We want our own steering servo for the small off-road cars: a waterproof digital hobby servo that goes into the kits and also sells as a spare. Owners drive through puddles and then hose the car down, and drowned servos are our most common return. Plan on about 100,000 a year. Parts and assembly together should stay under 5 dollars, and the whole thing under 27 g with its lead and arm.

It has to drop into the mounts we already mould. The pocket is 33 x 17.5 mm and 27 mm deep below the mounting face, with an 8 mm wide slot for the lead down the end nearest the shaft. Nothing may stand more than 18 mm above that face. Four screws sit on a 39.4 x 8.3 mm pattern, in our rubber grommets, which have a 4.6 mm waist and grip a 2.4 mm plate. The shaft stands upright on the centre line, 7.8 mm from the middle of that pattern. Customers swap arms, so keep the usual 25-tooth, 5.9 mm spline with a 2.6 mm centre screw, and supply an arm with link holes at 13 and 17 mm. Give it at least 180 mm of lead with the normal three-way receiver plug, 2.54 mm pitch.

On 7.4 V it should stall at 7.5 kg cm (0.74 N m), turn at 545 degrees a second unloaded, and swing 90 degrees each way. It must hold a 1.5 kg pull at 17 mm, on and off through a run. It also has to work on 4.8 V, and take 1,520 us neutral pulses at up to 330 Hz. Make it IP67, and good for 60 °C, because these cars get left in the sun.

## Design

**What the steering asks of the shaft**

- Stall: 0.74 N m at the 17 mm hole is 0.74 / 0.017 = 43.5 N in the link.
- Holding: 1.5 kg x 9.81 x 0.017 m = 0.25 N m, a third of stall, on and off.
- Speed: 545 deg/s is 91 rpm.

The price points to a brushed iron-core motor. An N20 can, 10 x 12 x 15 mm, with rare-earth magnets and a high-power winding, should give 4.3 mN m at stall behind its bridge and 35,000 rpm free. At 94 percent a stage, four spur stages pass on 78 percent, so the ratio must be at least 0.74 / (0.0043 x 0.78) = 221. I take 223:1. The motor then turns at 20,200 rpm at the required speed.

**Fitting the train into the pocket**

The case is 32.4 x 16.8 mm, with walls of about 1.1 mm round the gears.

| Choice | Taken | Alternative | Why the alternative loses |
|---|---|---|---|
| Motor | upright, under a deck | lying across | can and shaft measure 17.2 mm; a 17.5 mm pocket leaves no walls |
| Reduction | four stages | three of 6.1:1 | the last wheel needs 55 teeth in the same 13.9 mm, so a module near 0.25 and twice the root stress |
| Second gear's pin | on a hood over the motor pinion | beside the pinion | pin and pinion need 2.2 mm between axes; pushed to opposite walls they part by about 1.5 mm |
| Gears | moulded | cut or sintered metal | stronger, but four metal gears work against the 5 dollar aim |
| Case | body with deck, two covers | tub and lid | still needs a separate deck for pins and bearing, so no moulding is saved |

The meshes are 7:40, 8:32, 8:27 and 9:26, in modules 0.3, 0.35, 0.4 and 0.5. The first and third gears share the middle pin, 8.9 mm from the output. The second gear's pin is 7.1 mm further on.

**Teeth at stall**

The output wheel takes 0.74 / 0.0066 = 112 N at its working radius. Over a 4.35 mm face at module 0.5, with a form factor near 0.48, that is 107 MPa on one tooth. With the root notch I estimate up to 155 MPa, still to be tested. Acetal bends to about 90 MPa and fails. Conditioned PA6-GF30 reaches about 160 MPa, but at 60 °C it keeps only about 120 MPa, so a stall in a sun-baked car would break its teeth. The three loaded gears are therefore polyarylamide with 50 percent glass, more than twice as strong; its wear, its shrinkage and the arm screw's hold in it need trials, and it costs more a kilo. There is no width left for a larger wheel: its tips run about 0.24 mm from the wall.

The first gear is fast, and acetal runs well on brass. But at stall its pinion takes 0.0043 x 40 / 7 x 0.94 / 0.00142 = 16.3 N on a 1.4 mm face at module 0.35. That is 69 MPa by the same sum, or 100 MPa with the notch, and acetal keeps only about 55 MPa at 60 °C. This gear is therefore unfilled PEEK, which keeps about 130 MPa; its wear needs trials too. In acetal it would grow 6.24 x 0.00011 x 40 = 0.03 mm in radius at 60 °C, in PEEK it grows about half that. The motor therefore stands at 7.13 mm from the middle pin, which leaves 0.08 mm under the wheel's tips.

The middle pin spans 9.65 mm. The third gear's pinion alone puts 119 N on it near mid-span: about 285 N mm, or 860 MPa in a 1.5 mm pin. Soft steel would bend, so both pins are hardened needles.

**One axis for bearings, sensor and stops**

The output gear's 4.77 mm spigot runs in a ribbed boss through the deck. An acetal bush carries the shaft about 13 mm higher. Tooth and link loads together put up to 130 N on the bush, or 130 / (5.9 x 2.1) = 10 MPa.

A potentiometer sits under the lower bearing, its collar centred in the same bore. Its shaft is gripped only at the top, so the gear puts no side load on it. A lug on the gear meets ribs in the cover at 95 degrees each way, inside the sensor's 220 degree range.

**Keeping water out**

- Shaft: an O-ring of 1.2 mm cord in a 0.95 mm gap, squeezed 21 percent.
- Seams: a 1.25 mm high gasket in a 1.0 mm groove, squeezed 20 percent. It passes inside the four case screws, so these need no rings.
- Lead: a rubber boot trapped in a notch at the lower seam. It carries the gasket's groove across the notch.
- Arm screw: its hole is blind, with 3 mm of solid plastic between it and the sensor's socket.

**Pieces and processes**

At 100,000 a year, tools pay for themselves on every shaped piece.

| Piece | Material | Process | What it asks of the shape |
|---|---|---|---|
| Body, both covers | PA6-GF30 | injection moulded | draft; mounting slots in the line of draw |
| Second, third and output gears | polyarylamide with 50 percent glass | injection moulded | coring; three gates in a ring |
| First gear, output bush | PEEK for the gear, acetal for the bush | injection moulded | gates kept off the bores |
| Motor pinion | brass C360 | turned, reamed, hobbed | plain bore, teeth right through |
| Horn | PA6-GF30 | injection moulded | parted at its flat top |
| Seam gaskets | silicone | compression moulded | flash off the sealing crests |
| Cable boot | NBR | compression moulded round a blade | open passage for three cores |
| Control board | FR4 | etched, placed, reflowed | parts on one side |
| Label | PET film | die cut | flat |

Bought: motor, potentiometer, electronic fuse, two needles, O-ring, four 1.6 x 24 mm case screws, one retaining screw, the lead with its plug, and a twist tie to pack it. The 2.6 mm horn screw comes loose in an accessory bag.

**Board and lead**

The board lies across the open bottom of the body, between four legs and four ledges. The motor's tags and the potentiometer's legs solder straight into it, so the lead's own cores are the only wires inside. The tags stand off centre and fit only with the right polarity. The bridge is rated 5 A against 2.4 A at stall. So is the electronic fuse in its supply, a part 2 mm square on the open board between the motor and the lead's pads. The 220 mm lead leaves through the boot.

**Order of assembly and service**

1. Fit the potentiometer and its screw from below, then the boot with the lead.
2. Press the pinion on the motor and glue the motor in. Fit the board while the glue is wet, and solder it.
3. Lower the first gear beside the hood, slide it 1 mm into mesh, and press in both pins.
4. Add the second gear, the output gear, then the third gear.
5. Put O-ring and bush into the gear cover. Fit upper gasket and cover, then lower gasket and bottom cover.
6. Drive the four screws; add label and horn.

With the horn off, four screws open the case for a gear change. The first gear also needs the middle pin drawn with pliers.

**Check against the brief**

| Target | Verdict |
|---|---|
| 0.74 N m stall | narrowly missed by the sum, and to be tested: the electronic fuse of about 0.03 ohm takes 0.03 x 2.4 = 0.07 V and the lead's two 26 AWG supply cores 0.44 x 0.134 x 2.4 = 0.14 V, which leaves 0.75 x 7.19 / 7.4 = 0.73 N m from an estimated motor; it needs a stronger winding or a higher ratio |
| 545 deg/s | to be tested; needs 58 percent of the motor's free speed |
| 1.5 kg at 17 mm | to be tested for heat; teeth see a third of stall |
| 90 degrees each way | met; stops at 95 |
| Pocket and lead slot | met; 32.4 x 16.8 mm in 33 x 17.5, 24.35 mm deep over screw heads in 27; boot 6.3 mm wide in 8 |
| 18 mm above the face | met; 15.8 mm with the horn, which leaves 2.2 mm for the grommets' lower flange and the arm screw's head |
| Screw pattern, grommets, shaft position | met; 39.4 x 8.3 mm, 4.6 mm slots in 2.4 mm tabs, shaft 7.8 mm from the middle |
| Spline, centre screw, link holes | sizes met; 25 teeth on 5.9 mm, link holes at 13 and 17 mm, 2.2 mm pilot hole for the screw, which is packed loose; its hold in the polyarylamide output gear is to be tested |
| Lead and plug | met; 220 mm lead, at least 200 mm of it outside the case |
| Under 27 g | met; 24 g as drawn, with 3 g left for the board's other parts and the arm screw |
| 4.8 V supply | to be tested; stall falls to about 0.73 x 4.8 / 7.4 = 0.47 N m |
| Pulses up to 330 Hz | to be tested with the firmware, which must first be written, for 1,520 us neutral |
| IP67 | to be tested; it covers immersion, not jets, so hosing down needs a test of its own |
| 60 °C | to be tested; at stall the loaded gears carry 155 MPa of more than 2 x 120 = 240 MPa, the first gear 100 of about 130 MPa |
| Under 5 dollars | not costed; moulded gears, brushed motor, potentiometer and direct soldering serve it, the stronger plastics and the fuse add to it; parts and assembly must be priced before tools are ordered |

Trade-offs and open points:

- The motor's figures are an estimate, about a third above usual motors of this size. Samples come first.
- A fresh two-cell lithium pack is sold as 7.4 V but gives 8.4 V. The loaded gears must therefore be proved at 155 x 8.4 / 7.4 = 176 MPa, hot, and the first gear at 100 x 8.4 / 7.4 = 114 MPa, which leaves it little margin under 130 MPa. Until they are, the supply must not pass 7.4 V. Nothing in the servo enforces that, so the buyer has yet to say whether the cars' supply is regulated.
- Stall is for moments only: 7.4 V x 2.4 A = 18 W heats a 5.6 g motor by about 7 K a second. With no fuse, the firmware alone would have to end a long stall. It can't if a bridge transistor fails shorted, and the motor could then start a fire. The bridge therefore has an electronic fuse in its supply, which trips by itself on a short and which the controller is to open in a long stall, by firmware that isn't part of this design yet. Tests must show that it passes short stalls at 60 °C but opens before the windings burn. The servo can't be released before these tests and the trials of the gears.
- Moulded plays add up to an estimated 1.9 degrees of lost motion at the horn. Less play would risk binding, and even these fits need core pins ground in on first samples.
- With every play and centre at its limit, the first mesh may briefly lose continuous contact. This stays open: its limits must be tightened until contact is kept.

design.py (build123d, millimetres) builds the pieces and their assembly, and ends with product, the parts list, where each made piece names the folder of its shop programs. Its other words: bodies: what moves as one, the first standing still; joins: how the copies of a body hold; joints: a tree, each at 0 in the pose drawn; flexible: thin and springy; stops: copies that meet at the end of a range; couples: gears, screws, belts and cables; cables: drawn only; order: each copy with the way it comes from, and how far; show: about six seconds of the product at work; stands: false if it is held, hung or bolted down; mounted: what a wall, door or bench holds; in_place: wound, tied or threaded where it sits; yearly: how many are made in a year; spec: the ratings, loads, sizes and flows of such a product; drives: what moves each axis; tools: tool points with their payload; tolerances: datums, sizes and fits that matter, by piece. Part 1 of 2:

FILE: design.py
"""Waterproof digital mini servo, 7.5 kg cm: a three-piece case, four spur stages, brushed motor, potentiometer and control board."""
from math import acos, cos, degrees, hypot, pi, radians, sin, sqrt, tan

from build123d import *


# Case. Its three mouldings share one datum, the middle of the base; the lead leaves at +x.
CASE_L, CASE_W, CASE_H, CORNER_R = 32.4, 16.8, 30.8, 1.0
DRAFT, SHUT_DRAFT = 0.5, 3
LOW_SEAM, TOP_SEAM = 6.1, 18.9
SLIT_L, SLIT_H = 20, 0.3  # in both long sides of each seam
END_SLIT_L, END_SLIT_H, END_SLIT_D = 8.5, 0.15, 0.25  # a finer one in the cable end
WALL, FLOOR, DECK, DECK_TOP = 1.15, 0.9, 1.2, 18.3
LAND, REBATE_H = 0.5, 0.5  # each cover seats on its land; the gasket lies inside it, half in the cover and half in the body
LIP_PLAY, LIP_T, LIP_H = 0.05, 0.8, 1.0  # the body's lips locate both covers
GASKET_W, GASKET_H = 0.5, 1.25  # squeezed by 20 %
LEAD_IN, ENTRY, INSIDE_R = 0.2, 0.3, 0.3
LIP_OUT = WALL + LIP_PLAY
BODY_WALL = LIP_OUT + LIP_T
UNDER_DECK = DECK_TOP - DECK

# Case screws. Both gaskets pass inside them, so their holes need no seal.
SCREW_IN, SCREW_D, SCREW_L, SCREW_PITCH = 1.7, 1.6, 24, 0.5
HEAD_D, HEAD_H = 2.9, 0.8
RELIEF_R, RELIEF_H = 1.55, 0.55
CLEAR_D, PILOT_D, PILOT_DEPTH = 1.75, 1.35, 9
POST_R = 0.9  # a corner post's radius is this plus the wall
SCREW_X, SCREW_Y = CASE_L / 2 - SCREW_IN, CASE_W / 2 - SCREW_IN
SCREWS = [(sx * SCREW_X, sy * SCREW_Y) for sx in (-1, 1) for sy in (-1, 1)]
PROUD = HEAD_H - RELIEF_H  # the servo stands on its screw heads

# Gear cover, outside
TAB_Z, TAB_T, TAB_L, TAB_W, TAB_R = 24.1, 2.4, 44.5, 16.2, 0.8
SLOT_X, SLOT_Y, SLOT_D, THROAT = 39.4, 8.3, 4.6, 2.6
SLOPE_X, SLOPE, SLOPE_BLEND, SHOULDER_R = -7.3, 10, 20, 0.75
PAD_X0, PAD_X1, PAD_W, PAD_H, PAD_ARC_R = -10.6, 14.4, 14.7, 0.6, 8.0
LOBE_X, LOBE_R, EDGE_R = -8.7, 4.1, 0.2
LABEL_X, LABEL_L, LABEL_W, LABEL_R, LABEL_T = -5.55, 7.0, 12.4, 1.0, 0.1
RECESS_H, RECESS_PLAY = 0.3, 0.15
BOSS_D, BOSS_H, BOSS_R, STEP_D, STEP_H = 13.2, 1.7, 0.5, 10.2, 0.7
PAD_TOP = CASE_H + PAD_H
BOSS_TOP = PAD_TOP + BOSS_H + STEP_H

# Greased gear train, as (module, teeth, profile shift, addendum and dedendum in modules)
# Each pair has a contact ratio of 1.2 or more; the last two have short pinion teeth and shallow wheel roots, for roots of like strength.
PRESSURE_ANGLE, THINNING = 20, 0.02
MOTOR_PINION, WHEEL_1 = (0.3, 7, 0.45, 0.9, 1.25), (0.3, 40, -0.5, 1.3, 0.95)
PINION_1, WHEEL_2 = (0.35, 8, 0.55, 0.88, 1.25), (0.35, 32, -0.35, 1.15, 1.0)
PINION_2, WHEEL_3 = (0.4, 8, 0.28, 0.94, 1.1), (0.4, 27, -0.06, 0.93, 1.12)
PINION_3, WHEEL_OUT = (0.5, 9, 0.24, 0.96, 1.05), (0.5, 26, 0.05, 0.85, 1.15)
STAGES = [w[1] / p[1] for p, w in ((MOTOR_PINION, WHEEL_1), (PINION_1, WHEEL_2), (PINION_2, WHEEL_3), (PINION_3, WHEEL_OUT))]  # 223 : 1 in all
LAST_CENTRES, PIN_CENTRES = 8.9, 7.1
MOTOR_CENTRES = 7.13  # leaves the wheel of gear 1 room to grow when it is hot
SHAFT_X = CASE_L / 2 - CASE_W / 2
MID_X = SHAFT_X - LAST_CENTRES  # gears 1 and 3 share the middle pin
END_X = MID_X - PIN_CENTRES  # gear 2 runs on the end pin, on a hood over the motor pinion
MOTOR_X = MID_X - MOTOR_CENTRES
PIN_D, MID_PIN_L, END_PIN_L, PIN_TOP, PIN_CHAMFER, SOCKET_TOP = 1.5, 15, 10, 30.5, 0.1, 30.6
PIN_PRESS, PIN_PLAY, PIN_BOSS_R = 0.012, 0.03, 1.55
END_PLAY, END_GAP = 0.02, 0.18  # under each gear, and over each stack
ROW_GAP, WHEEL_ROOM, BOSS_ROOM = 0.4, 0.3, 0.25  # between rows of teeth that pass each other, round a wheel, and between a gear and a boss
G1_Z, G1_WHEEL, G1_HUB_R, G1_COLLAR_R, G1_DISH_R, G1_DISH_H, DECK_GROOVE = 18.55, 0.9, 1.4, 1.3, 2.7, 0.1, 0.25
G2_Z, G2_WHEEL, G2_PINION, G2_DISH_R, G2_DISH_H = G1_Z + G1_WHEEL + ROW_GAP, 1.4, 3.2, 4.3, 0.2
G2_DRUM_R, G2_DRUM_H, G2_HUB_FOOT_R, G2_HUB_R = 3.85, 2.2, 2.85, 2.3
G3_Z, OUT_FACE, G3_WHEEL = G2_Z + G2_WHEEL + ROW_GAP, 4.35, 2.9
G3_HUB_R, G3_RIM_R, G3_CORE_H, G3_POCKET_H = 2.85, 3.9, 0.9, 1.3
G1_PINION, G2_HUB, G3_PINION = G3_Z - END_PLAY - G1_Z - G1_WHEEL, G3_Z + OUT_FACE - G2_Z, OUT_FACE + ROW_GAP
MID_MOUTH, END_MOUTH = G3_Z + G3_PINION + G3_WHEEL - G3_POCKET_H + END_GAP, G2_Z + G2_HUB + G2_PINION + END_GAP  # of the cover's sockets
HOOD_R, HOOD_ROOM, HOOD_TOP, HOOD_BOSS_R, HOOD_SEAT = 2.8, 19.95, 20.75, 1.65, 22.9
CEILING, SLOPE_ROOF = 29.85, 1.2

# Output gear, its bearings and its seal
SPLINE_D, SPLINE_ROOT, SPLINE_TEETH, SPLINE_L, SHAFT_TOP = 5.9, 5.4, 25, 3.3, 37.3  # 25T servo spline
HORN_PILOT_D, HORN_PILOT_DEPTH = 2.2, 9  # for a 2.6 thread-forming horn screw
OUT_Z, OUT_HUB_Z, OUT_HUB_D, OUT_RIM_R, OUT_WEB = 16, 19.9, 6.8, 4.7, 1.8
JOURNAL_D, JOURNAL_PLAY, BEARING_D, BEARING_OPEN = 4.77, 0.09, 7.4, 1.3  # the gear's spigot runs in a ribbed boss that passes through the deck
BUSH_Z, BUSH_D, BUSH_BORE, BUSH_H, BUSH_PRESS = 29.7, 10, 6.11, 2.1, 0.14  # the press closes the bore by about 0.1
LUG_Z, LUG_W, LUG_R, STOP_T, TRAVEL = G3_Z + OUT_FACE, 2.6, 6.7, 1.8, 95  # the stops lie 5 degrees past what the controller commands
SHAFT_RING_BORE, SHAFT_CORD, GLAND_D, GLAND_H, SHAFT_HOLE_D = 5.5, 1.2, 7.8, 1.4, 6.25

# Motor (N20 can, clocked by its flats) and potentiometer
MOTOR_Z, MOTOR_D, MOTOR_FLATS, MOTOR_L, MOTOR_CAP, MOTOR_PLAY = 17.5, 12, 10, 15, 1.8, 0.14
CRADLE_H, CRADLE_WALL_X, CRADLE_WALL, CRADLE_RIB_Y = 5, MOTOR_X + 5.3, 1.3, 2
NOSE_D, NOSE_H, NOSE_PLAY, TAIL_D, TAIL_H = 4, 0.7, 0.04, 5, 1.0
MOTOR_SHAFT_D, MOTOR_SHAFT_L, PINION_Z, PINION_L, PINION_BORE = 1, 2.2, 18.25, 1.4, 0.985
TAG_X, TAG_Y, TAG_W, TAG_T, TAG_HOLE_D, CROP = 1.2, 4.2, 1.0, 0.25, 1.3, 0.3
POT_Z, POT_W, POT_H, POT_PLAY, POT_COLLAR_D, POT_COLLAR_H, POT_SHAFT_D, POT_FLAT = 15, 9, 4, 0.1, 4.8, 0.5, 2.5, 1.8
POT_SHAFT_TOP, POT_GRIP_Z, POT_WAY_D, POT_PRESS = 25, 22.3, 2.65, 0.02  # the output gear grips only the shaft's end, and so puts no side load on it
POT_LEG_Y, POT_LEG_PITCH, POT_LEG_W, POT_LEG_T, POT_HOLE_D = 4.35, 2.5, 0.8, 0.3, 1.1
RIB_T, POT_RIB_X, POT_RIB_H = 0.9, 2.6, 2
POT_SCREW_AT, POT_SCREW_L, POT_SCREW_HEAD_D = (SHAFT_X - 6.1, 3), 3.5, 4.8
CRUSH_R, CRUSH_H, CRUSH_PITCH = 0.25, 0.1, 1.4  # two ribs in the output gear's socket press on the shaft's flat

# Control board, held between four legs of the body and four ledges of the bottom cover
BOARD_L, BOARD_W, BOARD_T, BOARD_Z, BOARD_NOTCH_R, BOARD_TAIL_D = 29, 13.8, 0.8, 1.5, 2.5, 5.4
LEG_X, LEG_Y, LEG_L, LEG_W, BOARD_PLAY = (-3.7, 10.8), 6.35, 2.0, 1.1, 0.1
PEG_D, PEG_SLOT = 1.0, 1.2  # the two legs at the motor have pegs that stand in slots of the board
LEAD_PAD_X, LEAD_PAD_PITCH, LEAD_HOLE_D = 6.6, 2.1, 0.8
FUSE_AT, FUSE_W, FUSE_H = (2, 0), 2.0, 0.9  # between the motor and the lead's pads

# Cable boot and lead
WIRE_D, LEAD_Z = 1.2, 7.5
NOTCH_W, NOTCH_H, BOOT_SQUEEZE, BOOT_GRIP = 5.2, 2.8, 0.15, 0.1
FLANGE_W, FLANGE_H, FLANGE_T, FLANGE_R = 6.3, 3.8, 1.0, 0.5
NOSE_W, NOSE_T, NOSE_L = 5.0, 2.7, 1.5
PLUG_L, PLUG_W, PLUG_T, PLUG_PITCH = 14.2, 7.9, 2.6, 2.54  # JR servo plug, for 0.64 square pins
PLUG_KEY, PLUG_KEY_L, CELL_W, CELL_L, PIN_HOLE = 0.7, 9, 1.7, 13.2, 0.9
PLUG_AT, PLUG_ANGLE = (24.2, -19.0), 20
TIE_AT, TIE_ANGLE, TIE_W, TIE_T = (11.0, -20.9), 5, 2.0, 0.2
TIE_LOOP, TIE_NECK_Y, TIE_TWIST_H = (6.0, 3.7), 1.2, 5
TIE_TAILS = [[(0, 0, -0.6), (0.4, 0, 1.6), (2.8, -0.3, 3.2), (10, -1.2, 5.2)], [(0, 0, -1.4), (2.4, 0.2, -0.8), (5.2, 0.6, -0.8), (7.4, 1, 2.2), (9.6, 1.5, 6.4)]]  # from the top of the twist
PLUG_WAYS = [PLUG_W / 2 + k * PLUG_PITCH for k in (1, 0, -1)]
# The lead lies in a double loop and a single one: x, y and z of its brown core, and the ribbon's lean from upright
LEAD_WAY = [
    (22.4, -0.2, 8.6, 55), (25.4, 0.4, 8.6, 20), (27.9, -1.3, 7.8, 0), (29.2, -5.3, 6.6, -20), (29.0, -10.0, 5.4, -30), (25.3, -12.8, 4.3, -35),
    (20.1, -14.6, 3.6, -35), (14.1, -17.4, 3.2, -15), (10.1, -18.7, 3.2, 0), (5.1, -18.6, 3.1, -15), (-3.4, -17.0, 3.0, -20), (-9.2, -18.2, 3.0, -15),
    (-13.7, -23.1, 3.1, -10), (-14.4, -28.2, 3.2, -5), (-11.7, -31.2, 3.2, 0), (-5.9, -30.5, 3.2, 0), (3.4, -26.2, 3.2, 0), (10.6, -23.2, 3.2, 0),
    (16.2, -23.4, 3.4, 25), (20.8, -25.0, 3.8, 35), (25.1, -29.1, 4.2, 40), (28.0, -31.5, 4.5, 40), (32.1, -29.3, 4.8, 20), (32.2, -24.5, 5.0, -25),
    (29.3, -22.0, 5.1, -40), (22.6, -21.6, 5.0, -35), (16.6, -20.9, 4.0, -20), (10.5, -21.7, 3.2, 0), (3.3, -24.6, 3.2, 0), (-5.2, -28.9, 3.2, 0),
    (-10.7, -29.6, 3.2, 5), (-12.8, -26.7, 3.2, 10), (-12.3, -23.1, 3.1, 10), (-8.8, -19.6, 3.0, 15), (-4.2, -18.8, 3.0, 20), (4.3, -20.3, 3.1, 15),
    (10.2, -20.1, 3.2, 0), (16.5, -19.2, 3.8, 0)]

# Offset horn; its heights are taken from the floor of the spline socket
HORN_ANGLE, HORN_W, HORN_REACH, HORN_T, HORN_TOP = -111, 7.8, 20, 2.0, 2.6
HORN_HOLES, HORN_HOLE_D = (13, 17), 1.9
SOCKET_DEPTH, HORN_BOSS_W, HORN_BOSS_H = 3.0, 5.5, 4.5
SPLINE_PRESS, SPLINE_RELIEF = 0.01, 0.08  # the socket bears on the flanks alone
HORN_RIB_T, HORN_RIB_H, COUNTERBORE_D, COUNTERBORE_H, HORN_SCREW_HOLE = 3.0, 2.6, 5.2, 1.7, 2.9

ON_BASE = (Align.CENTER, Align.CENTER, Align.MIN)
HANGING = (Align.CENTER, Align.CENTER, Align.MAX)


def level(z):
    return Plane.XY.offset(z)


def lean(height, angle=DRAFT):
    return height * tan(radians(angle))


def case_outline(z, inset=0):
    with BuildSketch(level(z)) as outline:
        RectangleRounded(CASE_L - 2 * inset, CASE_W - 2 * inset, CORNER_R - inset)
    return outline.sketch


def seam_path(inset):
    """The line that runs inside the walls at that inset, and passes inside the four screw posts."""
    post, turn, reach = POST_R + inset, SCREW_IN - inset, POST_R + SCREW_IN
    with BuildLine() as path:
        side = Line((0, SCREW_Y + turn), (SCREW_X - reach, SCREW_Y + turn))
        first = JernArc(side @ 1, (1, 0), turn, -90)
        round_post = JernArc(first @ 1, (0, -1), post, 90)
        last = JernArc(round_post @ 1, (1, 0), turn, -90)
        Line(last @ 1, (SCREW_X + turn, 0))
        mirror(about=Plane.XZ)
        mirror(about=Plane.YZ)
    return path.wire()


def seam_outline(z, inset):
    with BuildSketch(level(z)) as outline:
        make_face(seam_path(inset).edges())
    return outline.sketch


def body_room(z, inset):
    with BuildSketch(level(z)) as outline:
        Rectangle(CASE_L - 2 * inset, CASE_W - 2 * inset)
        with Locations(*SCREWS):
            Circle(POST_R + inset, mode=Mode.SUBTRACT)
    return outline.sketch


def tip_radius(gear):
    module, count, shift, addendum, _ = gear
    return module * (count / 2 + shift + addendum)


def teeth(z, gear, tooth_at=None, gap_at=None):
    """Involute teeth with fully rounded roots; a tooth or a gap faces the angle given."""
    module, count, shift, _, dedendum = gear
    pressure, step = radians(PRESSURE_ANGLE), 360 / count
    base, tip, root = module * count / 2 * cos(pressure), tip_radius(gear), module * (count / 2 + shift - dedendum)
    involute = lambda angle: tan(angle) - angle
    half = lambda r: degrees((pi / 2 + 2 * shift * tan(pressure) - THINNING) / count + involute(pressure) - involute(acos(min(base / r, 1))))
    point = lambda r, angle: (r * cos(radians(angle)), r * sin(radians(angle)))
    heel = root + 0.4 * module
    if heel > base:  # on a wheel, the root's round is tangent to both flanks
        blend = 0
        for _ in range(10):
            blend = base * radians(step / 2 - half(root + blend))
        heel = hypot(base, sqrt((root + blend) ** 2 - base**2) - blend)
    foot = max(base, heel)
    radii = [foot + (tip - foot) * share for share in (0, 0.15, 0.4, 0.7, 1)]
    first = tooth_at if gap_at is None else gap_at + step / 2
    with BuildSketch(level(z)) as outline:
        with BuildLine():
            for mid in (first + k * step for k in range(count)):
                Spline([point(r, mid - half(r)) for r in radii])
                Line(point(tip, mid - half(tip)), point(tip, mid + half(tip)))
                Spline([point(r, mid + half(r)) for r in reversed(radii)])
                ThreePointArc(point(heel, mid + half(foot)), point(root, mid + step / 2), point(heel, mid + step - half(foot)))
                if heel < foot:
                    Line(point(heel, mid - half(foot)), point(foot, mid - half(foot)))
                    Line(point(foot, mid + half(foot)), point(heel, mid + half(foot)))
        make_face()
    return outline.sketch


def spline_outline(z, less=0, relief=0, turn=0):
    """The 25T servo spline with a tooth at turn: smaller by less on the diameter, and with tips and roots moved out along the flanks by relief."""
    step, tip = 360 / SPLINE_TEETH, SPLINE_D - 0.02
    half = lambda d: 0.1 + 0.32 * (tip - d) / (tip - SPLINE_ROOT)  # a tooth's half width, in pitches
    tip_d, root_d = tip + relief, SPLINE_ROOT + relief
    tooth = ((tip_d, -half(tip_d)), (tip_d, half(tip_d)), (root_d, half(root_d)), (root_d, 1 - half(root_d)))
    corners = [((d - less) / 2, turn + (k + share) * step) for k in range(SPLINE_TEETH) for d, share in tooth]
    with BuildSketch(level(z)) as outline:
        Polygon([(r * cos(radians(a)), r * sin(radians(a))) for r, a in corners], align=None)
    return outline.sketch


def can_outline(z, x=0, more=0):
    """The section of the motor's can, larger by more all round."""
    with BuildSketch(level(z)) as outline:
        with Locations((x, 0)):
            Circle(MOTOR_D / 2 + more)
            Rectangle(MOTOR_FLATS + 2 * more, 2 * MOTOR_D, mode=Mode.INTERSECT)
    return outline.sketch


def flatted_outline(z, less=0):
    with BuildSketch(level(z)) as outline:
        Circle((POT_SHAFT_D - less) / 2)
        with Locations((POT_FLAT - POT_SHAFT_D / 2, 0)):
            Rectangle(POT_SHAFT_D, POT_SHAFT_D, align=(Align.MIN, Align.CENTER), mode=Mode.SUBTRACT)
    return outline.sketch


def roof(drop, blend):
    """All that lies under the cover's sloping top, lowered by drop."""
    top, far = CASE_H - drop, CASE_L
    with BuildPart() as under:
        with BuildSketch(Plane.XZ) as side:
            Polygon((-far, 0), (far, 0), (far, top), (SLOPE_X, top), (-far, top - lean(far + SLOPE_X, SLOPE)), align=None)
            fillet(side.vertices().filter_by_position(Axis.X, SLOPE_X - 1, SLOPE_X + 1), blend)
        extrude(amount=CASE_W, both=True)
    return under.part


def make_bottom_cover():
    with BuildPart() as cover:
        loft([case_outline(0, lean(LOW_SEAM)), case_outline(LOW_SEAM)])
        fillet(cover.edges().group_by(Axis.Z)[0], EDGE_R)
        loft([seam_outline(FLOOR, WALL + lean(LOW_SEAM - FLOOR)), seam_outline(LOW_SEAM, WALL)], mode=Mode.SUBTRACT)
        fillet(cover.edges().filter_by_position(Axis.Z, FLOOR - 0.01, FLOOR + 0.01), INSIDE_R)
        extrude(seam_outline(LOW_SEAM - REBATE_H, LAND), REBATE_H, mode=Mode.SUBTRACT)
        with Locations((0, 0, LOW_SEAM)):
            Box(SLIT_L, 2 * CASE_W, SLIT_H, align=HANGING, mode=Mode.SUBTRACT)
        with Locations((CASE_L / 2, 0, LOW_SEAM)):
            Box(2 * END_SLIT_D, END_SLIT_L, END_SLIT_H, align=HANGING, mode=Mode.SUBTRACT)
        with BuildSketch(level(FLOOR)):  # ledges under the board
            with Locations(*[(x, side * (LEG_Y + LEG_W / 2)) for x in LEG_X for side in (-1, 1)]):
                Rectangle(LEG_L, 2 * LEG_W)
        extrude(amount=BOARD_Z - BOARD_PLAY - FLOOR)
        with BuildSketch():  # corner reliefs for the screw heads
            with GridLocations(CASE_L + 2 * RELIEF_R, CASE_W + 2 * RELIEF_R, 2, 2):
                RectangleRounded(2 * SCREW_IN + 4 * RELIEF_R, 2 * SCREW_IN + 4 * RELIEF_R, RELIEF_R)
        extrude(amount=RELIEF_H, mode=Mode.SUBTRACT)
        with Locations(*SCREWS):
            Cylinder(CLEAR_D / 2, LOW_SEAM, align=ON_BASE, mode=Mode.SUBTRACT)
    return cover.part


def make_body():
    foot, rise = LOW_SEAM - LIP_H, TOP_SEAM - LOW_SEAM
    mid_foot, end_foot = PIN_TOP - MID_PIN_L, PIN_TOP - END_PIN_L
    cradle, ribs, board_top, across = MOTOR_Z - CRADLE_H, POT_Z - POT_RIB_H, BOARD_Z + BOARD_T, CASE_W - 2 * LIP_OUT
    with BuildPart() as body:
        loft([case_outline(LOW_SEAM), case_outline(TOP_SEAM, lean(rise))])
        for z in (LOW_SEAM, TOP_SEAM - REBATE_H):
            extrude(seam_outline(z, LAND), REBATE_H, mode=Mode.SUBTRACT)
        extrude(seam_outline(foot, LIP_OUT), rise + 2 * LIP_H)
        chamfer(body.edges().group_by(Axis.Z)[0] + body.edges().group_by(Axis.Z)[-1], LEAD_IN)
        with BuildSketch(level(DECK_TOP)):  # room over the deck; the lip is relieved round the two low wheels
            add(body_room(0, BODY_WALL))
            for x, wheel in ((MID_X, WHEEL_1), (END_X, WHEEL_2)):
                with Locations((x, 0)):
                    Circle(tip_radius(wheel) + WHEEL_ROOM)
        extrude(amount=TOP_SEAM + LIP_H - DECK_TOP, mode=Mode.SUBTRACT)
        loft([body_room(foot, BODY_WALL), body_room(UNDER_DECK, BODY_WALL + lean(UNDER_DECK - foot))], mode=Mode.SUBTRACT)

        # Under the deck: motor cradle of a cross wall and four ribs, and the boss of the middle pin
        with BuildSketch(level(cradle)):
            with Locations((CRADLE_WALL_X, 0), (MOTOR_X, 0)):
                Rectangle(CRADLE_WALL, across)
            with Locations(*[(LIP_OUT - CASE_L / 2, side * CRADLE_RIB_Y) for side in (-1, 1)]):
                Rectangle(MOTOR_D / 4, RIB_T, align=(Align.MIN, Align.CENTER))
        extrude(amount=UNDER_DECK - cradle, taper=-DRAFT)
        with Locations((MID_X, 0, UNDER_DECK)):
            Cylinder(PIN_BOSS_R, UNDER_DECK - mid_foot + DECK, align=HANGING)
        loft([can_outline(cradle, MOTOR_X, MOTOR_PLAY / 2 + lean(CRADLE_H)), can_outline(MOTOR_Z, MOTOR_X, MOTOR_PLAY / 2)], mode=Mode.SUBTRACT)

        # The output's lower bearing, tied to the walls by ribs; the potentiometer seats on its end, between them
        with BuildSketch(level(ribs)):
            with Locations((SHAFT_X - POT_RIB_X, 0), (SHAFT_X + POT_RIB_X, 0)):
                Rectangle(RIB_T, across)
            with Locations((CRADLE_WALL_X, 0)):
                Rectangle(CASE_L / 2 - LIP_OUT - CRADLE_WALL_X, RIB_T, align=(Align.MIN, Align.CENTER))
        extrude(amount=UNDER_DECK - ribs, taper=-DRAFT)
        with Locations((SHAFT_X, 0, POT_Z)):
            Cylinder(BEARING_D / 2, OUT_HUB_Z - END_PLAY - POT_Z, align=ON_BASE)
            Box(POT_W + 2 * POT_PLAY, POT_W + 2 * POT_PLAY, POT_RIB_H, align=HANGING, mode=Mode.SUBTRACT)
            Cylinder((JOURNAL_D + JOURNAL_PLAY) / 2, OUT_HUB_Z - POT_Z, align=ON_BASE, mode=Mode.SUBTRACT)
        with Locations((SHAFT_X - BEARING_OPEN, 0, DECK_TOP)):  # over the deck it is open toward gear 1, where the mesh does not push
            Box(BEARING_D / 2, BEARING_D, OUT_HUB_Z - DECK_TOP, align=(Align.MAX, Align.CENTER, Align.MIN), mode=Mode.SUBTRACT)
        post = UNDER_DECK - POT_Z + POT_H - END_GAP
        with Locations((*POT_SCREW_AT, UNDER_DECK)):
            Cone(PIN_BOSS_R - 2 * lean(post), PIN_BOSS_R, post, align=HANGING)
        with Locations((*POT_SCREW_AT, UNDER_DECK - post)):
            Cylinder(PILOT_D / 2, POT_SCREW_L + 2 * SCREW_PITCH, align=ON_BASE, mode=Mode.SUBTRACT)

        # Legs that seat the board, and its two pegs
        with BuildSketch(level(board_top)):
            with Locations(*[(x, side * LEG_Y) for x in LEG_X for side in (-1, 1)]):
                Rectangle(LEG_L, LEG_W)
        extrude(amount=UNDER_DECK - board_top, taper=-DRAFT)
        with Locations(*[(LEG_X[0], side * LEG_Y, board_top) for side in (-1, 1)]):
            Cone(PEG_D / 2 - BOARD_PLAY, PEG_D / 2, BOARD_T - BOARD_PLAY, align=HANGING)

        # On the deck: hood over the motor pinion, open toward gear 1, thrust pad, and the holes of both pins
        with Locations((END_X, 0, DECK_TOP)):
            Cylinder(HOOD_R, HOOD_TOP - DECK_TOP, align=ON_BASE)
        with Locations((MID_X, 0, DECK_TOP)):
            Cylinder(tip_radius(WHEEL_1) + WHEEL_ROOM, HOOD_TOP - DECK_TOP, align=ON_BASE, mode=Mode.SUBTRACT)
            Cylinder(G1_DISH_R, DECK_GROOVE, align=HANGING, mode=Mode.SUBTRACT)  # clears the gates of gear 1
        with Locations((MID_X, 0, UNDER_DECK)):
            Cylinder(G1_HUB_R, G1_Z - END_PLAY - UNDER_DECK, align=ON_BASE)
        with Locations((END_X, 0, HOOD_ROOM)):
            Cylinder(HOOD_BOSS_R, HOOD_SEAT - HOOD_ROOM, align=ON_BASE)
        add(pinion_room(), mode=Mode.SUBTRACT)
        for x, floor, mouth in ((MID_X, mid_foot, G1_Z - END_PLAY), (END_X, end_foot, HOOD_SEAT)):
            with Locations((x, 0, mouth)):
                CounterSinkHole((PIN_D - PIN_PRESS) / 2, PIN_D / 2 + PIN_CHAMFER, mouth - floor)

        with Locations(*[(x, y, LOW_SEAM) for x, y in SCREWS]):
            Cone(CLEAR_D / 2 + lean(rise), CLEAR_D / 2, rise, align=ON_BASE, mode=Mode.SUBTRACT)
        with Locations((CASE_L / 2, 0, LOW_SEAM + NOTCH_H)):  # notch for the cable boot
            Box(3 * BODY_WALL, NOTCH_W, NOTCH_H + LIP_H, align=HANGING, mode=Mode.SUBTRACT)
    return body.part


def pinion_room():
    """The seat of the motor's nose in the deck, and the room over it in which the pinion turns."""
    seat = (NOSE_D + NOSE_PLAY) / 2
    with BuildPart() as room:
        with Locations((MOTOR_X, 0, DECK_TOP)):
            Cylinder(seat, DECK_TOP - MOTOR_Z, align=HANGING)
            Cone(seat, seat - lean(HOOD_ROOM - DECK_TOP, SHUT_DRAFT), HOOD_ROOM - DECK_TOP, align=ON_BASE)
    return room.part


def make_gear_cover():
    at_seam = lean(TOP_SEAM - LOW_SEAM)
    widest = at_seam - lean(TAB_Z - TOP_SEAM)
    with BuildPart() as cover:
        loft([case_outline(TOP_SEAM, at_seam), case_outline(TAB_Z, widest), case_outline(PAD_TOP, widest + lean(PAD_TOP - TAB_Z))], ruled=True)
        add(roof(0, SLOPE_BLEND), mode=Mode.INTERSECT)
        fillet(cover.edges().filter_by(lambda e: e.bounding_box().min.Z > TAB_Z + TAB_T), SHOULDER_R)
        add(cover_pad())
        add(cover_tabs())
        with BuildSketch(level(PAD_TOP)):
            with Locations((LABEL_X, 0)):
                RectangleRounded(LABEL_L + 2 * RECESS_PLAY, LABEL_W + 2 * RECESS_PLAY, LABEL_R / 2)
        extrude(amount=-RECESS_H, mode=Mode.SUBTRACT)
        with Locations((SHAFT_X, 0, PAD_TOP)):
            Cylinder(BOSS_D / 2, BOSS_H, align=ON_BASE)
        fillet(cover.edges().sort_by(Axis.Z)[-1], BOSS_R)
        with Locations((SHAFT_X, 0, PAD_TOP + BOSS_H)):
            Cylinder(STEP_D / 2, STEP_H, align=ON_BASE)
        fillet(cover.edges().sort_by(Axis.Z)[-1], EDGE_R)

        add(gear_room(), mode=Mode.SUBTRACT)
        extrude(seam_outline(TOP_SEAM, LAND), REBATE_H, mode=Mode.SUBTRACT)
        with Locations((0, 0, TOP_SEAM)):
            Box(SLIT_L, 2 * CASE_W, SLIT_H, align=ON_BASE, mode=Mode.SUBTRACT)
        with Locations((CASE_L / 2, 0, TOP_SEAM)):
            Box(2 * END_SLIT_D, END_SLIT_L, END_SLIT_H, align=ON_BASE, mode=Mode.SUBTRACT)

        # Stops for the lug of the output gear
        with BuildSketch(level(CEILING)):
            for side in (-1, 1):
                with Locations(Location((SHAFT_X, 0), side * TRAVEL) * Pos(0, side * ((LUG_W + STOP_T) / 2 - lean(CEILING - LUG_Z)))):
                    Rectangle(CASE_W / 2 - WALL + ENTRY, STOP_T, align=(Align.MIN, Align.CENTER))
            with Locations((SHAFT_X, 0)):
                Circle(BUSH_D / 2 + 2 * LEAD_IN, mode=Mode.SUBTRACT)
        extrude(amount=CEILING - LUG_Z - ROW_GAP, dir=(0, 0, -1), taper=DRAFT)

        # Upper sockets of both pins; their bosses keep the gears down, and the end one is cut back round the wheel of gear 3
        with BuildSketch(level(END_MOUTH)):
            with Locations((END_X, 0)):
                Circle(PIN_BOSS_R)
            with Locations((MID_X, 0)):
                Circle(tip_radius(WHEEL_3) + BOSS_ROOM, mode=Mode.SUBTRACT)
        extrude(amount=CEILING - END_MOUTH)
        with Locations((MID_X, 0, MID_MOUTH)):
            Cylinder(PIN_BOSS_R, CEILING - MID_MOUTH, align=ON_BASE)
        for x, mouth in ((MID_X, MID_MOUTH), (END_X, END_MOUTH)):
            with Locations(Plane((x, 0, mouth), z_dir=(0, 0, -1))):
                CounterSinkHole((PIN_D + PIN_PLAY) / 2, PIN_D / 2 + PIN_CHAMFER, SOCKET_TOP - mouth)

        # Seat of the bush, gland of the shaft ring, shaft hole
        with Locations(Plane((SHAFT_X, 0, CEILING), z_dir=(0, 0, -1))):
            CounterSinkHole(BUSH_D / 2, BUSH_D / 2 + LEAD_IN, BUSH_Z + BUSH_H - CEILING)
            Hole(GLAND_D / 2, BUSH_Z + BUSH_H + GLAND_H - CEILING)
            Hole(SHAFT_HOLE_D / 2, BOSS_TOP - CEILING)
        with Locations(*[(x, y, TOP_SEAM) for x, y in SCREWS]):  # pilot holes of the case screws
            Cone((PILOT_D + lean(PILOT_DEPTH)) / 2, (PILOT_D - lean(PILOT_DEPTH)) / 2, PILOT_DEPTH, align=ON_BASE, mode=Mode.SUBTRACT)
            Cone(CLEAR_D / 2, CLEAR_D / 2 - INSIDE_R, INSIDE_R, align=ON_BASE, mode=Mode.SUBTRACT)
    return cover.part


def cover_pad():
    foot = CASE_H - 2 * SLOPE_ROOF
    with BuildPart() as pad:
        with BuildSketch(level(foot)) as plan:
            with Locations((LOBE_X, 0)):
                Circle(LOBE_R)
            with Locations((SHAFT_X, 0)):
                Circle(PAD_ARC_R)
            Rectangle(CASE_L, PAD_W, mode=Mode.INTERSECT)
            with Locations((PAD_X0, 0)):
                Rectangle(PAD_X1 - PAD_X0, PAD_W, align=(Align.MIN, Align.CENTER))
            fillet(plan.vertices().filter_by(lambda v: min(abs(v.X - PAD_X0), abs(v.X - PAD_X1)) < 0.01), 2 * EDGE_R)
        extrude(amount=PAD_TOP - foot)
        fillet(pad.edges().group_by(Axis.Z)[-1], EDGE_R)
    return pad.part


def cover_tabs():
    with BuildPart() as tabs:
        with BuildSketch(level(TAB_Z)) as plan:
            RectangleRounded(TAB_L, TAB_W, TAB_R)
            with GridLocations(SLOT_X, SLOT_Y, 2, 2):
                Circle(SLOT_D / 2, mode=Mode.SUBTRACT)
            with GridLocations(TAB_L, SLOT_Y, 2, 2):
                Rectangle(TAB_L - SLOT_X, THROAT, mode=Mode.SUBTRACT)
            fillet(plan.vertices().filter_by(lambda v: abs(abs(abs(v.Y) - SLOT_Y / 2) - THROAT / 2) < 0.01), 0.25)
        extrude(amount=TAB_T)
        fillet(tabs.edges().group_by(Axis.Z)[-1], EDGE_R)
    return tabs.part


def gear_room():
    with BuildPart() as room:
        loft([seam_outline(TOP_SEAM, WALL), seam_outline(CEILING, WALL + lean(CEILING - TOP_SEAM))])
        fillet(room.edges().group_by(Axis.Z)[-1], INSIDE_R)
        with BuildPart(mode=Mode.INTERSECT):
            add(roof(SLOPE_ROOF, SLOPE_BLEND))
            with Locations((PAD_X0 + WALL, 0, 0)):
                Box(CASE_L, CASE_W, CASE_H, align=(Align.MIN, Align.CENTER, Align.MIN))
            with Locations((LOBE_X, 0, 0)):
                Cylinder(LOBE_R - WALL, CASE_H, align=ON_BASE)
    return room.part


def make_gear_1():
    """Its pinion's teeth are bevelled back to a collar that carries gear 3, and so stay a row's gap under the output gear's."""
    top, bevel = G1_WHEEL + G1_PINION, tip_radius(PINION_1) - G1_COLLAR_R
    with BuildPart() as gear:
        extrude(teeth(0, WHEEL_1, tooth_at=180), G1_WHEEL)
        extrude(teeth(G1_WHEEL, PINION_1, gap_at=180), G1_PINION)
        with BuildSketch(Plane.XZ):
            Polygon((G1_COLLAR_R, top), (G1_COLLAR_R + 2 * bevel, top - 2 * ROW_GAP), (G1_COLLAR_R + 2 * bevel, top), align=None)
        revolve(axis=Axis.Z, mode=Mode.SUBTRACT)
        with BuildSketch():  # dish round the gates
            Circle(G1_DISH_R)
            Circle(G1_HUB_R, mode=Mode.SUBTRACT)
        extrude(amount=G1_DISH_H, taper=30, mode=Mode.SUBTRACT)
        with Locations((0, 0, top)):
            CounterSinkHole((PIN_D + PIN_PLAY) / 2, PIN_D / 2 + PIN_CHAMFER)
    return gear.part


def make_gear_2():
    """Its hollow drum covers the hood, and it rests on the hood's boss."""
    seat, hood = HOOD_SEAT + END_PLAY - G2_Z, HOOD_TOP + ROW_GAP - G2_Z
    with BuildPart() as gear:
        extrude(teeth(0, WHEEL_2, tooth_at=0), G2_WHEEL)
        Cylinder(G2_DRUM_R, G2_DRUM_H, align=ON_BASE)
        with Locations((0, 0, G2_DRUM_H)):
            Cone(G2_HUB_FOOT_R, G2_HUB_R, G2_HUB - G2_DRUM_H, align=ON_BASE)
        extrude(teeth(G2_HUB, PINION_2, gap_at=0), G2_PINION)
        Cone(G2_DISH_R, G2_DISH_R - G2_DISH_H / 2, G2_DISH_H, align=ON_BASE, mode=Mode.SUBTRACT)  # dish round the gates
        Cylinder(HOOD_R + BOSS_ROOM, hood, align=ON_BASE, mode=Mode.SUBTRACT)
        Cylinder(HOOD_BOSS_R + BOSS_ROOM, seat, align=ON_BASE, mode=Mode.SUBTRACT)
        with Locations(Plane((0, 0, seat), z_dir=(0, 0, -1))):
            CounterSinkHole((PIN_D + PIN_PLAY) / 2, PIN_D / 2 + ENTRY)
    return gear.part


def make_gear_3():
    """Its wheel is cored between hub and rim, and the cover's boss reaches into a pocket in the hub."""
    with BuildPart() as gear:
        extrude(teeth(0, PINION_3, gap_at=0), G3_PINION)
        extrude(teeth(G3_PINION, WHEEL_3, tooth_at=180), G3_WHEEL)
        with BuildSketch(level(G3_PINION + G3_WHEEL)):
            Circle(G3_RIM_R)
            Circle(G3_HUB_R, mode=Mode.SUBTRACT)
        extrude(amount=-G3_CORE_H, mode=Mode.SUBTRACT)
        with Locations((0, 0, G3_PINION + G3_WHEEL)):
            Cylinder(PIN_BOSS_R + BOSS_ROOM, G3_POCKET_H, align=HANGING, mode=Mode.SUBTRACT)
        with Locations(Plane((0, 0, 0), z_dir=(0, 0, -1))):
            CounterSinkHole((PIN_D + PIN_PLAY) / 2, PIN_D / 2 + PIN_CHAMFER)
    return gear.part


def make_output_gear():
    """z = 0 is the end of its spigot. The hub rests on the lower bearing, and the bush keeps the lug down.
    Its web lies at the free end of gear 3's pinion, so that the teeth bear evenly across their width."""
    hub, web, face, top = OUT_HUB_Z - OUT_Z, G3_Z - OUT_Z, LUG_Z - OUT_Z, SHAFT_TOP - OUT_Z
    lug, way, socket = BUSH_Z - END_GAP - LUG_Z, POT_GRIP_Z - OUT_Z, POT_SHAFT_TOP + ENTRY - POT_GRIP_Z
    with BuildPart() as gear:
        extrude(teeth(web, WHEEL_OUT, tooth_at=180), OUT_FACE)
        with BuildSketch(level(face)):  # cored between hub and rim, except under the lug
            Circle(OUT_RIM_R)
            Circle(OUT_HUB_D / 2, mode=Mode.SUBTRACT)
            Rectangle(LUG_R, LUG_W, align=(Align.MIN, Align.CENTER), mode=Mode.SUBTRACT)
        extrude(amount=OUT_FACE - OUT_WEB, dir=(0, 0, -1), taper=DRAFT, mode=Mode.SUBTRACT)
        with Locations((0, 0, hub)):
            Cone(OUT_HUB_D / 2, OUT_HUB_D / 2 + lean(web - hub), web - hub, align=ON_BASE)
        Cylinder(JOURNAL_D / 2, hub, align=ON_BASE)
        chamfer(gear.edges().sort_by(Axis.Z)[0], ENTRY)
        with BuildSketch(level(face)):  # stop lug
            Rectangle(2 * LUG_R, LUG_W, align=(Align.MIN, Align.CENTER))
            Circle(LUG_R, mode=Mode.INTERSECT)
        extrude(amount=lug, taper=DRAFT)
        with Locations((0, 0, face)):
            Cone(SPLINE_D / 2 + lean(lug), SPLINE_D / 2, lug, align=ON_BASE)
            Cylinder(SPLINE_D / 2, top - SPLINE_L - face, align=ON_BASE)  # journal and seal land
        extrude(spline_outline(top - SPLINE_L, turn=HORN_ANGLE), SPLINE_L)
        with BuildSketch(Plane.XZ):  # lead-in for the horn and the shaft ring
            Polygon((SPLINE_ROOT / 2 - 0.05, top), (SPLINE_D, top), (SPLINE_D, top - 0.05 - SPLINE_D + SPLINE_ROOT / 2), align=None)
        revolve(axis=Axis.Z, mode=Mode.SUBTRACT)
        with Locations((0, 0, top)):
            Cone(HORN_PILOT_D / 2 - lean(HORN_PILOT_DEPTH), HORN_PILOT_D / 2, HORN_PILOT_DEPTH, align=HANGING, mode=Mode.SUBTRACT)
            Cone(HORN_PILOT_D / 2 - LEAD_IN, HORN_PILOT_D / 2 + LEAD_IN, 2 * LEAD_IN, align=HANGING, mode=Mode.SUBTRACT)
        Cone(POT_WAY_D / 2 + lean(way), POT_WAY_D / 2, way, align=ON_BASE, mode=Mode.SUBTRACT)
        extrude(flatted_outline(way, POT_PRESS), socket, mode=Mode.SUBTRACT)
        with Locations((POT_FLAT - POT_SHAFT_D / 2 + CRUSH_R - CRUSH_H, 0, way)):
            with GridLocations(0, CRUSH_PITCH, 1, 2):
                Cylinder(CRUSH_R, socket, align=ON_BASE)
    return gear.part


def make_bush():
    with BuildPart() as bush:
        Cylinder((BUSH_D + BUSH_PRESS) / 2, BUSH_H, align=ON_BASE)
        chamfer(bush.edges().filter_by(GeomType.CIRCLE), LEAD_IN)
        Hole(BUSH_BORE / 2)
        chamfer(bush.edges().filter_by(GeomType.CIRCLE).sort_by(SortBy.RADIUS)[:2], PIN_CHAMFER)
    return bush.part


def make_pinion():
    with BuildPart() as pinion:
        extrude(teeth(0, MOTOR_PINION, gap_at=0), PINION_L)
        Hole(PINION_BORE / 2)
    return pinion.part


def make_horn():
    under = HORN_TOP - HORN_T
    with BuildPart() as horn:
        with BuildSketch(level(under)):
            with Locations(((HORN_REACH - HORN_W / 2) / 2, 0)):
                SlotOverall(HORN_REACH + HORN_W / 2, HORN_W)
        extrude(amount=HORN_T)
        with Locations((0, 0, under)):
            Cone(HORN_W / 2 - lean(under + SOCKET_DEPTH, 2 * DRAFT), HORN_W / 2, under + SOCKET_DEPTH, align=HANGING)
            Box(HORN_HOLES[0], HORN_RIB_T, HORN_RIB_H, align=(Align.MIN, Align.CENTER, Align.MAX))
        with BuildSketch(level(under)):
            with Locations((sum(HORN_HOLES) / 2, 0)):
                SlotCenterToCenter(HORN_HOLES[1] - HORN_HOLES[0], HORN_BOSS_W)
        extrude(amount=-HORN_BOSS_H, taper=2 * DRAFT)
        fillet(horn.edges().group_by(Axis.Z)[0], EDGE_R)
        extrude(spline_outline(0, SPLINE_PRESS, SPLINE_RELIEF), -SOCKET_DEPTH, mode=Mode.SUBTRACT)
        with Locations((0, 0, -SOCKET_DEPTH)):  # lead-in
            Cone(SPLINE_D / 2 + LEAD_IN, SPLINE_D / 2 - ENTRY, LEAD_IN + ENTRY, align=ON_BASE, mode=Mode.SUBTRACT)
        with Locations((0, 0, HORN_TOP)):
            CounterBoreHole(HORN_SCREW_HOLE / 2, COUNTERBORE_D / 2, COUNTERBORE_H)
        with Locations(*[(x, 0, HORN_TOP) for x in HORN_HOLES]):
            Hole(HORN_HOLE_D / 2)
    return horn.part


def boot_way():
    """The passage of the three cores through the boot."""
    with BuildSketch(Plane.YZ) as way:
        with GridLocations(WIRE_D, 0, 3, 1):
            Circle(WIRE_D / 2 - BOOT_GRIP)
        Rectangle(2 * WIRE_D, WIRE_D / 3)
    return way.sketch


def make_boot():
    """x = 0 is the outside of the end wall; the neck fills the notch between two flanges."""
    with BuildPart() as boot:
        with BuildSketch(Plane.YZ):
            Rectangle(NOTCH_W + 2 * BOOT_SQUEEZE, NOTCH_H + 2 * BOOT_SQUEEZE)
        extrude(amount=-BODY_WALL - LIP_PLAY)
        with Locations((-(LAND + LIP_OUT) / 2, 0, LOW_SEAM + REBATE_H - LEAD_Z)):  # carries the gasket's groove across the notch
            Box(LIP_OUT - LAND, FLANGE_W, NOTCH_H, align=HANGING, mode=Mode.SUBTRACT)
        with BuildSketch(Plane.YZ, Plane.YZ.offset(-BODY_WALL - LIP_PLAY - FLANGE_T)):
            RectangleRounded(FLANGE_W, FLANGE_H, FLANGE_R)
        extrude(amount=FLANGE_T)
        with BuildSketch(Plane.YZ.offset(FLANGE_T)):
            RectangleRounded(NOSE_W, NOSE_T, 2 * FLANGE_R)
        extrude(amount=NOSE_L)
        fillet(boot.faces().sort_by(Axis.X)[-1].edges(), 2 * EDGE_R)
        extrude(boot_way(), CASE_W, both=True, mode=Mode.SUBTRACT)
    return boot.part


def make_label():
    with BuildPart() as label:
        with BuildSketch():
            RectangleRounded(LABEL_L, LABEL_W, LABEL_R)
        extrude(amount=LABEL_T)
    return label.part

def make_board():
    """Its parts face up. Motor and potentiometer stand in it with their own terminals, and are soldered from below."""
    with BuildPart() as board:
        with BuildSketch():
            Rectangle(BOARD_L, BOARD_W)
            with Locations(*SCREWS):
                Circle(BOARD_NOTCH_R, mode=Mode.SUBTRACT)
            with Locations(*[(LEG_X[0], side * BOARD_W / 2) for side in (-1, 1)]):
                SlotCenterToCenter(BOARD_W - 2 * LEG_Y, PEG_SLOT, rotation=90, mode=Mode.SUBTRACT)
            with Locations((MOTOR_X, 0)):
                Circle(BOARD_TAIL_D / 2, mode=Mode.SUBTRACT)
            with Locations(*[(MOTOR_X + TAG_X, side * TAG_Y) for side in (-1, 1)]):
                Circle(TAG_HOLE_D / 2, mode=Mode.SUBTRACT)
            with Locations(*[(LEAD_PAD_X, k * LEAD_PAD_PITCH) for k in (-1, 0, 1)]):
                Circle(LEAD_HOLE_D / 2, mode=Mode.SUBTRACT)
            with Locations(*[(SHAFT_X + k * POT_LEG_PITCH, POT_LEG_Y) for k in (-1, 0, 1)]):
                Circle(POT_HOLE_D / 2, mode=Mode.SUBTRACT)
        extrude(amount=BOARD_T)
    return board.part


def make_fuse():
    """The electronic fuse in the bridge's supply. The board's other parts are not drawn; they are named with the rails below."""
    with BuildPart() as fuse:
        Box(FUSE_W, FUSE_W, FUSE_H, align=ON_BASE)
    return fuse.part


def make_motor():
    """z = 0 is the front of the can. The tags stand off centre, so the board takes them only with the right polarity."""
    with BuildPart() as motor:
        extrude(can_outline(0), MOTOR_CAP - MOTOR_L)
        chamfer(motor.edges().group_by(Axis.Z)[-1], ENTRY)
        extrude(can_outline(-MOTOR_L, more=-LEAD_IN), MOTOR_CAP)  # brush cap
        Cylinder(NOSE_D / 2, NOSE_H, align=ON_BASE)
        chamfer(motor.edges().sort_by(Axis.Z)[-1], LEAD_IN)
        with Locations((0, 0, -MOTOR_L)):
            Cylinder(TAIL_D / 2, TAIL_H, align=HANGING)
            with Locations((TAG_X, -TAG_Y), (TAG_X, TAG_Y)):
                Box(TAG_W, TAG_T, MOTOR_Z - MOTOR_L - BOARD_Z + CROP, align=HANGING)
        with Locations((0, 0, NOSE_H)):
            Hole(MOTOR_SHAFT_D / 2 + 0.02, MOTOR_L)
    return motor.part


def make_motor_shaft():
    with BuildPart() as shaft:
        with Locations((0, 0, MOTOR_SHAFT_L)):
            Cylinder(MOTOR_SHAFT_D / 2, MOTOR_SHAFT_L + MOTOR_L - NOSE_H - END_PLAY, align=HANGING)
        chamfer(shaft.edges().sort_by(Axis.Z)[-1], PIN_CHAMFER)
    return shaft.part


def make_pot():
    """z = 0 is the face that seats on the lower bearing, in whose bore the collar centres it."""
    with BuildPart() as pot:
        with BuildSketch():
            RectangleRounded(POT_W, POT_W, 0.8)
        extrude(amount=-POT_H)
        chamfer(pot.edges().group_by(Axis.Z)[-1], LEAD_IN)
        Cylinder(POT_COLLAR_D / 2, POT_COLLAR_H, align=ON_BASE)
        chamfer(pot.edges().sort_by(Axis.Z)[-1], PIN_CHAMFER)
        with Locations((0, POT_LEG_Y, -POT_H)):
            with GridLocations(POT_LEG_PITCH, 0, 3, 1):
                Box(POT_LEG_W, POT_LEG_T, POT_Z - POT_H - BOARD_Z + CROP, align=HANGING)
        with Locations((0, 0, POT_COLLAR_H)):
            Hole(POT_SHAFT_D / 2 + 0.02, POT_H)
    return pot.part


def make_pot_shaft():
    shoulder = POT_GRIP_Z - ENTRY - POT_Z
    with BuildPart() as shaft:
        with Locations((0, 0, shoulder)):
            Cylinder(POT_SHAFT_D / 2, shoulder + POT_H - POT_COLLAR_H - END_PLAY, align=HANGING)
        extrude(flatted_outline(shoulder), POT_SHAFT_TOP - POT_Z - shoulder)
        chamfer(shaft.edges().group_by(Axis.Z)[-1], ENTRY)
    return shaft.part


def make_pin(length):
    with BuildPart() as pin:
        Cylinder(PIN_D / 2, length, align=HANGING)
        chamfer(pin.edges().filter_by(GeomType.CIRCLE), PIN_CHAMFER)
    return pin.part


def make_screw(length, head_d):
    with BuildPart() as screw:
        Cylinder(head_d / 2, HEAD_H, align=ON_BASE)
        fillet(screw.edges().sort_by(Axis.Z)[-1], HEAD_H / 2)
        Cylinder(SCREW_D / 2, length, align=HANGING)
        chamfer(screw.edges().sort_by(Axis.Z)[0], 0.3)
        with BuildSketch(level(HEAD_H)):  # cross recess
            Rectangle(SCREW_D, 0.4)
            Rectangle(0.4, SCREW_D)
        extrude(amount=-0.6, mode=Mode.SUBTRACT)
    return screw.part


def make_o_ring(bore, cord):
    with BuildPart() as ring:
        Torus((bore + cord) / 2, cord / 2)
    return ring.part


def make_gasket():
    """It is moulded to the outline of the body's lip, and passes inside the four screws."""
    path = seam_path((LAND + LIP_OUT) / 2)
    with BuildPart() as gasket:
        with BuildSketch(Plane(path @ 0, x_dir=(0, 0, 1), z_dir=path % 0)):
            SlotOverall(GASKET_H, GASKET_W)
        sweep(path=path)
    return gasket.part


def make_plug():
    """It stands on its signal edge; the wires enter at x = 0."""
    with BuildPart() as plug:
        Box(PLUG_L, PLUG_T, PLUG_W, align=(Align.MIN, Align.CENTER, Align.MIN))
        with Locations(*[Location((PLUG_L, -PLUG_T / 2, z), (45, 0, 0)) for z in (0, PLUG_W)]):  # key chamfers
            Box(PLUG_KEY_L, PLUG_KEY, PLUG_KEY, align=(Align.MAX, Align.CENTER, Align.CENTER), mode=Mode.SUBTRACT)
        with Locations(*[(0, 0, z) for z in PLUG_WAYS]):
            Box(CELL_L, CELL_W, CELL_W, align=(Align.MIN, Align.CENTER, Align.CENTER), mode=Mode.SUBTRACT)
            Box(2 * PLUG_L, PIN_HOLE, PIN_HOLE, mode=Mode.SUBTRACT)
            with Locations((PLUG_KEY_L, PLUG_T / 2, 0)):  # latch windows
                Box(2, PLUG_T / 2, CELL_W - 0.4, mode=Mode.SUBTRACT)
    return plug.part


def make_contact():
    """A crimp socket: the barrel for the wire, and the box that takes the pin."""
    with BuildPart() as contact:
        with Locations((CELL_L, 0, 0)):
            Box(CELL_L / 2, CELL_W, CELL_W, align=(Align.MAX, Align.CENTER, Align.CENTER))
        with BuildSketch(Plane.YZ.offset(CELL_L / 2)):
            Circle(CELL_W / 2 - 0.1)
        extrude(amount=-CELL_L / 3)
        with Locations((CELL_L, 0, 0)):
            Box(CELL_L / 2 - 0.5, CELL_W - 0.4, CELL_W - 0.4, align=(Align.MAX, Align.CENTER, Align.CENTER), mode=Mode.SUBTRACT)
        with BuildSketch(Plane.YZ):
            Circle(WIRE_D / 2)
        extrude(amount=CELL_L / 3, mode=Mode.SUBTRACT)
    return contact.part


def make_twist_tie():
    """A loop round the four runs of the lead, a twisted neck, and two loose tails."""
    wide, high = TIE_LOOP
    top = Vector(0, TIE_NECK_Y, high + TIE_T + TIE_TWIST_H)
    with BuildPart() as tie:
        with BuildSketch(Plane.YZ):
            with Locations((0, high / 2 + TIE_T)):
                RectangleRounded(wide + 2 * TIE_T, high + 2 * TIE_T, 0.5 + TIE_T)
                RectangleRounded(wide, high, 0.5, mode=Mode.SUBTRACT)
        extrude(amount=TIE_W / 2, both=True)
        for k in range(13):
            with BuildSketch(Plane(top - (0, 0, (TIE_TWIST_H - TIE_T / 2) * k / 12))):
                SlotOverall(TIE_W - TIE_T, TIE_W / 2 + TIE_T, rotation=30 * k)
        loft()
        for tail in TIE_TAILS:
            with BuildLine(mode=Mode.PRIVATE):
                run = Spline([top + point for point in tail])
            for k, width in enumerate((0.6, 0.9, 1.2, 1.4, 1.6, 1.8, TIE_W, TIE_W, TIE_W)):
                with BuildSketch(Plane(run @ (k / 8), x_dir=Vector(0, 1, 0).cross(run % (k / 8)), z_dir=run % (k / 8))):
                    Rectangle(width, 2 * TIE_T)
            loft()
    return tie.part


def at(x=0, y=0, z=0, turn=(0, 0, 0)):
    """A place measured from the case's datum."""
    return Location((x, y, z + PROUD), turn)


PLUG = Location((*PLUG_AT, 0), (0, 0, PLUG_ANGLE))


def lead_core(k):
    """The way of one core (0 brown, 1 red, 2 orange) from its pad on the board, through the boot and both loops, to its contact."""
    side, z, wall = (k - 1) * WIRE_D, LEAD_Z + PROUD, CASE_L / 2
    brown = [Vector(wall + FLANGE_T + NOSE_L, -WIRE_D, z), *[Vector(point[:3]) for point in LEAD_WAY], (PLUG * Pos(-1, 0, PLUG_WAYS[0])).position]
    way = [((LEAD_PAD_X, (k - 1) * LEAD_PAD_PITCH, BOARD_Z + BOARD_T + PROUD), (0, 0, 1))]
    way += [((x, side, z), (1, 0, 0)) for x in (wall - BODY_WALL - LIP_PLAY - FLANGE_T, brown[0].X)]
    for before, here, after, (*_, roll) in zip(brown, brown[1:], brown[2:], LEAD_WAY):
        heading = ((here - before).normalized() + (after - here).normalized()).normalized()
        left = Vector(0, 0, 1).cross(heading).normalized()
        way.append((here + (left * sin(radians(roll)) - heading.cross(left) * cos(radians(roll))) * k * WIRE_D, heading))
    way += [((PLUG * Pos(x, 0, PLUG_WAYS[k])).position, Plane(PLUG).x_dir) for x in (-1, CELL_L / 3)]
    return [["case", list(point), list(heading)] for point, heading in way]


if __name__ == "__main__":
    case_screw, gasket, contact = make_screw(SCREW_L, HEAD_D), make_gasket(), make_contact()
    assembly = Compound(children=[
        at() * make_body(),  # Body-1
        at() * make_gear_cover(),  # Gear cover-1
        at() * make_bottom_cover(),  # Bottom cover-1
        at(z=TOP_SEAM) * gasket,  # Seam gasket-1
        at(z=LOW_SEAM) * gasket,  # Seam gasket-2
        *[at(x, y, RELIEF_H, (180, 0, 0)) * case_screw for x, y in SCREWS],  # Case screw
        at(LABEL_X, 0, PAD_TOP - RECESS_H) * make_label(),  # Label-1
        at(MOTOR_X, 0, MOTOR_Z) * make_motor(),  # Motor-1
        at(MOTOR_X, 0, MOTOR_Z) * make_motor_shaft(),  # Motor shaft-1
        at(MOTOR_X, 0, PINION_Z) * make_pinion(),  # Motor pinion-1
        at(MID_X, 0, PIN_TOP) * make_pin(MID_PIN_L),  # Middle pin-1
        at(END_X, 0, PIN_TOP) * make_pin(END_PIN_L),  # End pin-1
        at(MID_X, 0, G1_Z) * make_gear_1(),  # First gear-1
        at(END_X, 0, G2_Z) * make_gear_2(),  # Second gear-1
        at(MID_X, 0, G3_Z) * make_gear_3(),  # Third gear-1
        at(SHAFT_X, 0, OUT_Z) * make_output_gear(),  # Output gear-1
        at(SHAFT_X, 0, BUSH_Z) * make_bush(),  # Output bush-1
        at(SHAFT_X, 0, BUSH_Z + BUSH_H + GLAND_H / 2) * make_o_ring(SHAFT_RING_BORE, SHAFT_CORD),  # Shaft ring-1
        at(SHAFT_X, 0, SHAFT_TOP, (0, 0, HORN_ANGLE)) * make_horn(),  # Horn-1
        at(SHAFT_X, 0, POT_Z) * make_pot(),  # Potentiometer-1
        at(SHAFT_X, 0, POT_Z) * make_pot_shaft(),  # Potentiometer shaft-1
        at(*POT_SCREW_AT, POT_Z - POT_H, (180, 0, 0)) * make_screw(POT_SCREW_L, POT_SCREW_HEAD_D),  # Retaining screw-1
        at(z=BOARD_Z) * make_board(),  # Control board-1
        at(*FUSE_AT, BOARD_Z + BOARD_T) * make_fuse(),  # Electronic fuse-1
        at(CASE_L / 2, 0, LEAD_Z) * make_boot(),  # Cable boot-1
        PLUG * make_plug(),  # Plug-1
        *[PLUG * Pos(0, 0, z) * contact for z in PLUG_WAYS],  # Plug contact
        Location((*TIE_AT, 0), (0, 0, TIE_ANGLE)) * make_twist_tie(),  # Twist tie-1
    ])

BLUE, WHITE, UP, DOWN = "#2f66d0 plastic", "#eeeee6 plastic", [0, 0, 1], [0, 0, -1]
# Behind the bridge the motor stalls at 2.3 A and 4.3 mN m; through 223 : 1, at 94 % a greased stage, that is 0.75 N m, and 0.74 behind the fuse
MOTOR = "N20 brushed iron-core DC motor 10 x 12 x 15, rare-earth magnets, 7.4 V, 35000 rpm, stall 0.0045 N m at 2.4 A"  # a high-power winding, to order; its figures are an estimate
POT = "servo potentiometer 9 mm, 5k linear, 220 deg, flatted shaft 2.5, long board legs"
LEAD = "servo lead 220 mm, 3 x 26 AWG, with JR plug"
STALL, SPEED = 0.74, 545
# Limits of the moulded fits, held by core pins that are ground in on first samples
PIN_BAND, BEARING_BAND, SEAT_BAND, POSITION, HEIGHT = [-0.03, 0.035], [-0.04, 0.04], [-0.05, 0.05], 0.125, 0.065
HORN_TIP = list((at(SHAFT_X, 0, SHAFT_TOP, (0, 0, HORN_ANGLE)) * Pos(HORN_HOLES[1], 0, HORN_TOP)).position)
forming = lambda length: [{"male": True, "d": SCREW_D, "pitch": -SCREW_PITCH, "from": [0, 0, 0], "to": [0, 0, -length]}]
hinge = lambda name, moves, x, z: {"name": name, "type": "hinge", "on": "case", "moves": moves, "at": [x, 0, z + PROUD], "axis": UP}

product = {
    "name": "Waterproof digital hobby servo",
    "yearly": 100000,
    "pieces": {
        "Body": {"folder": "body", "material": "PA6-GF30", "finish": BLUE},
        "Gear cover": {"folder": "gear_cover", "material": "PA6-GF30", "finish": BLUE},
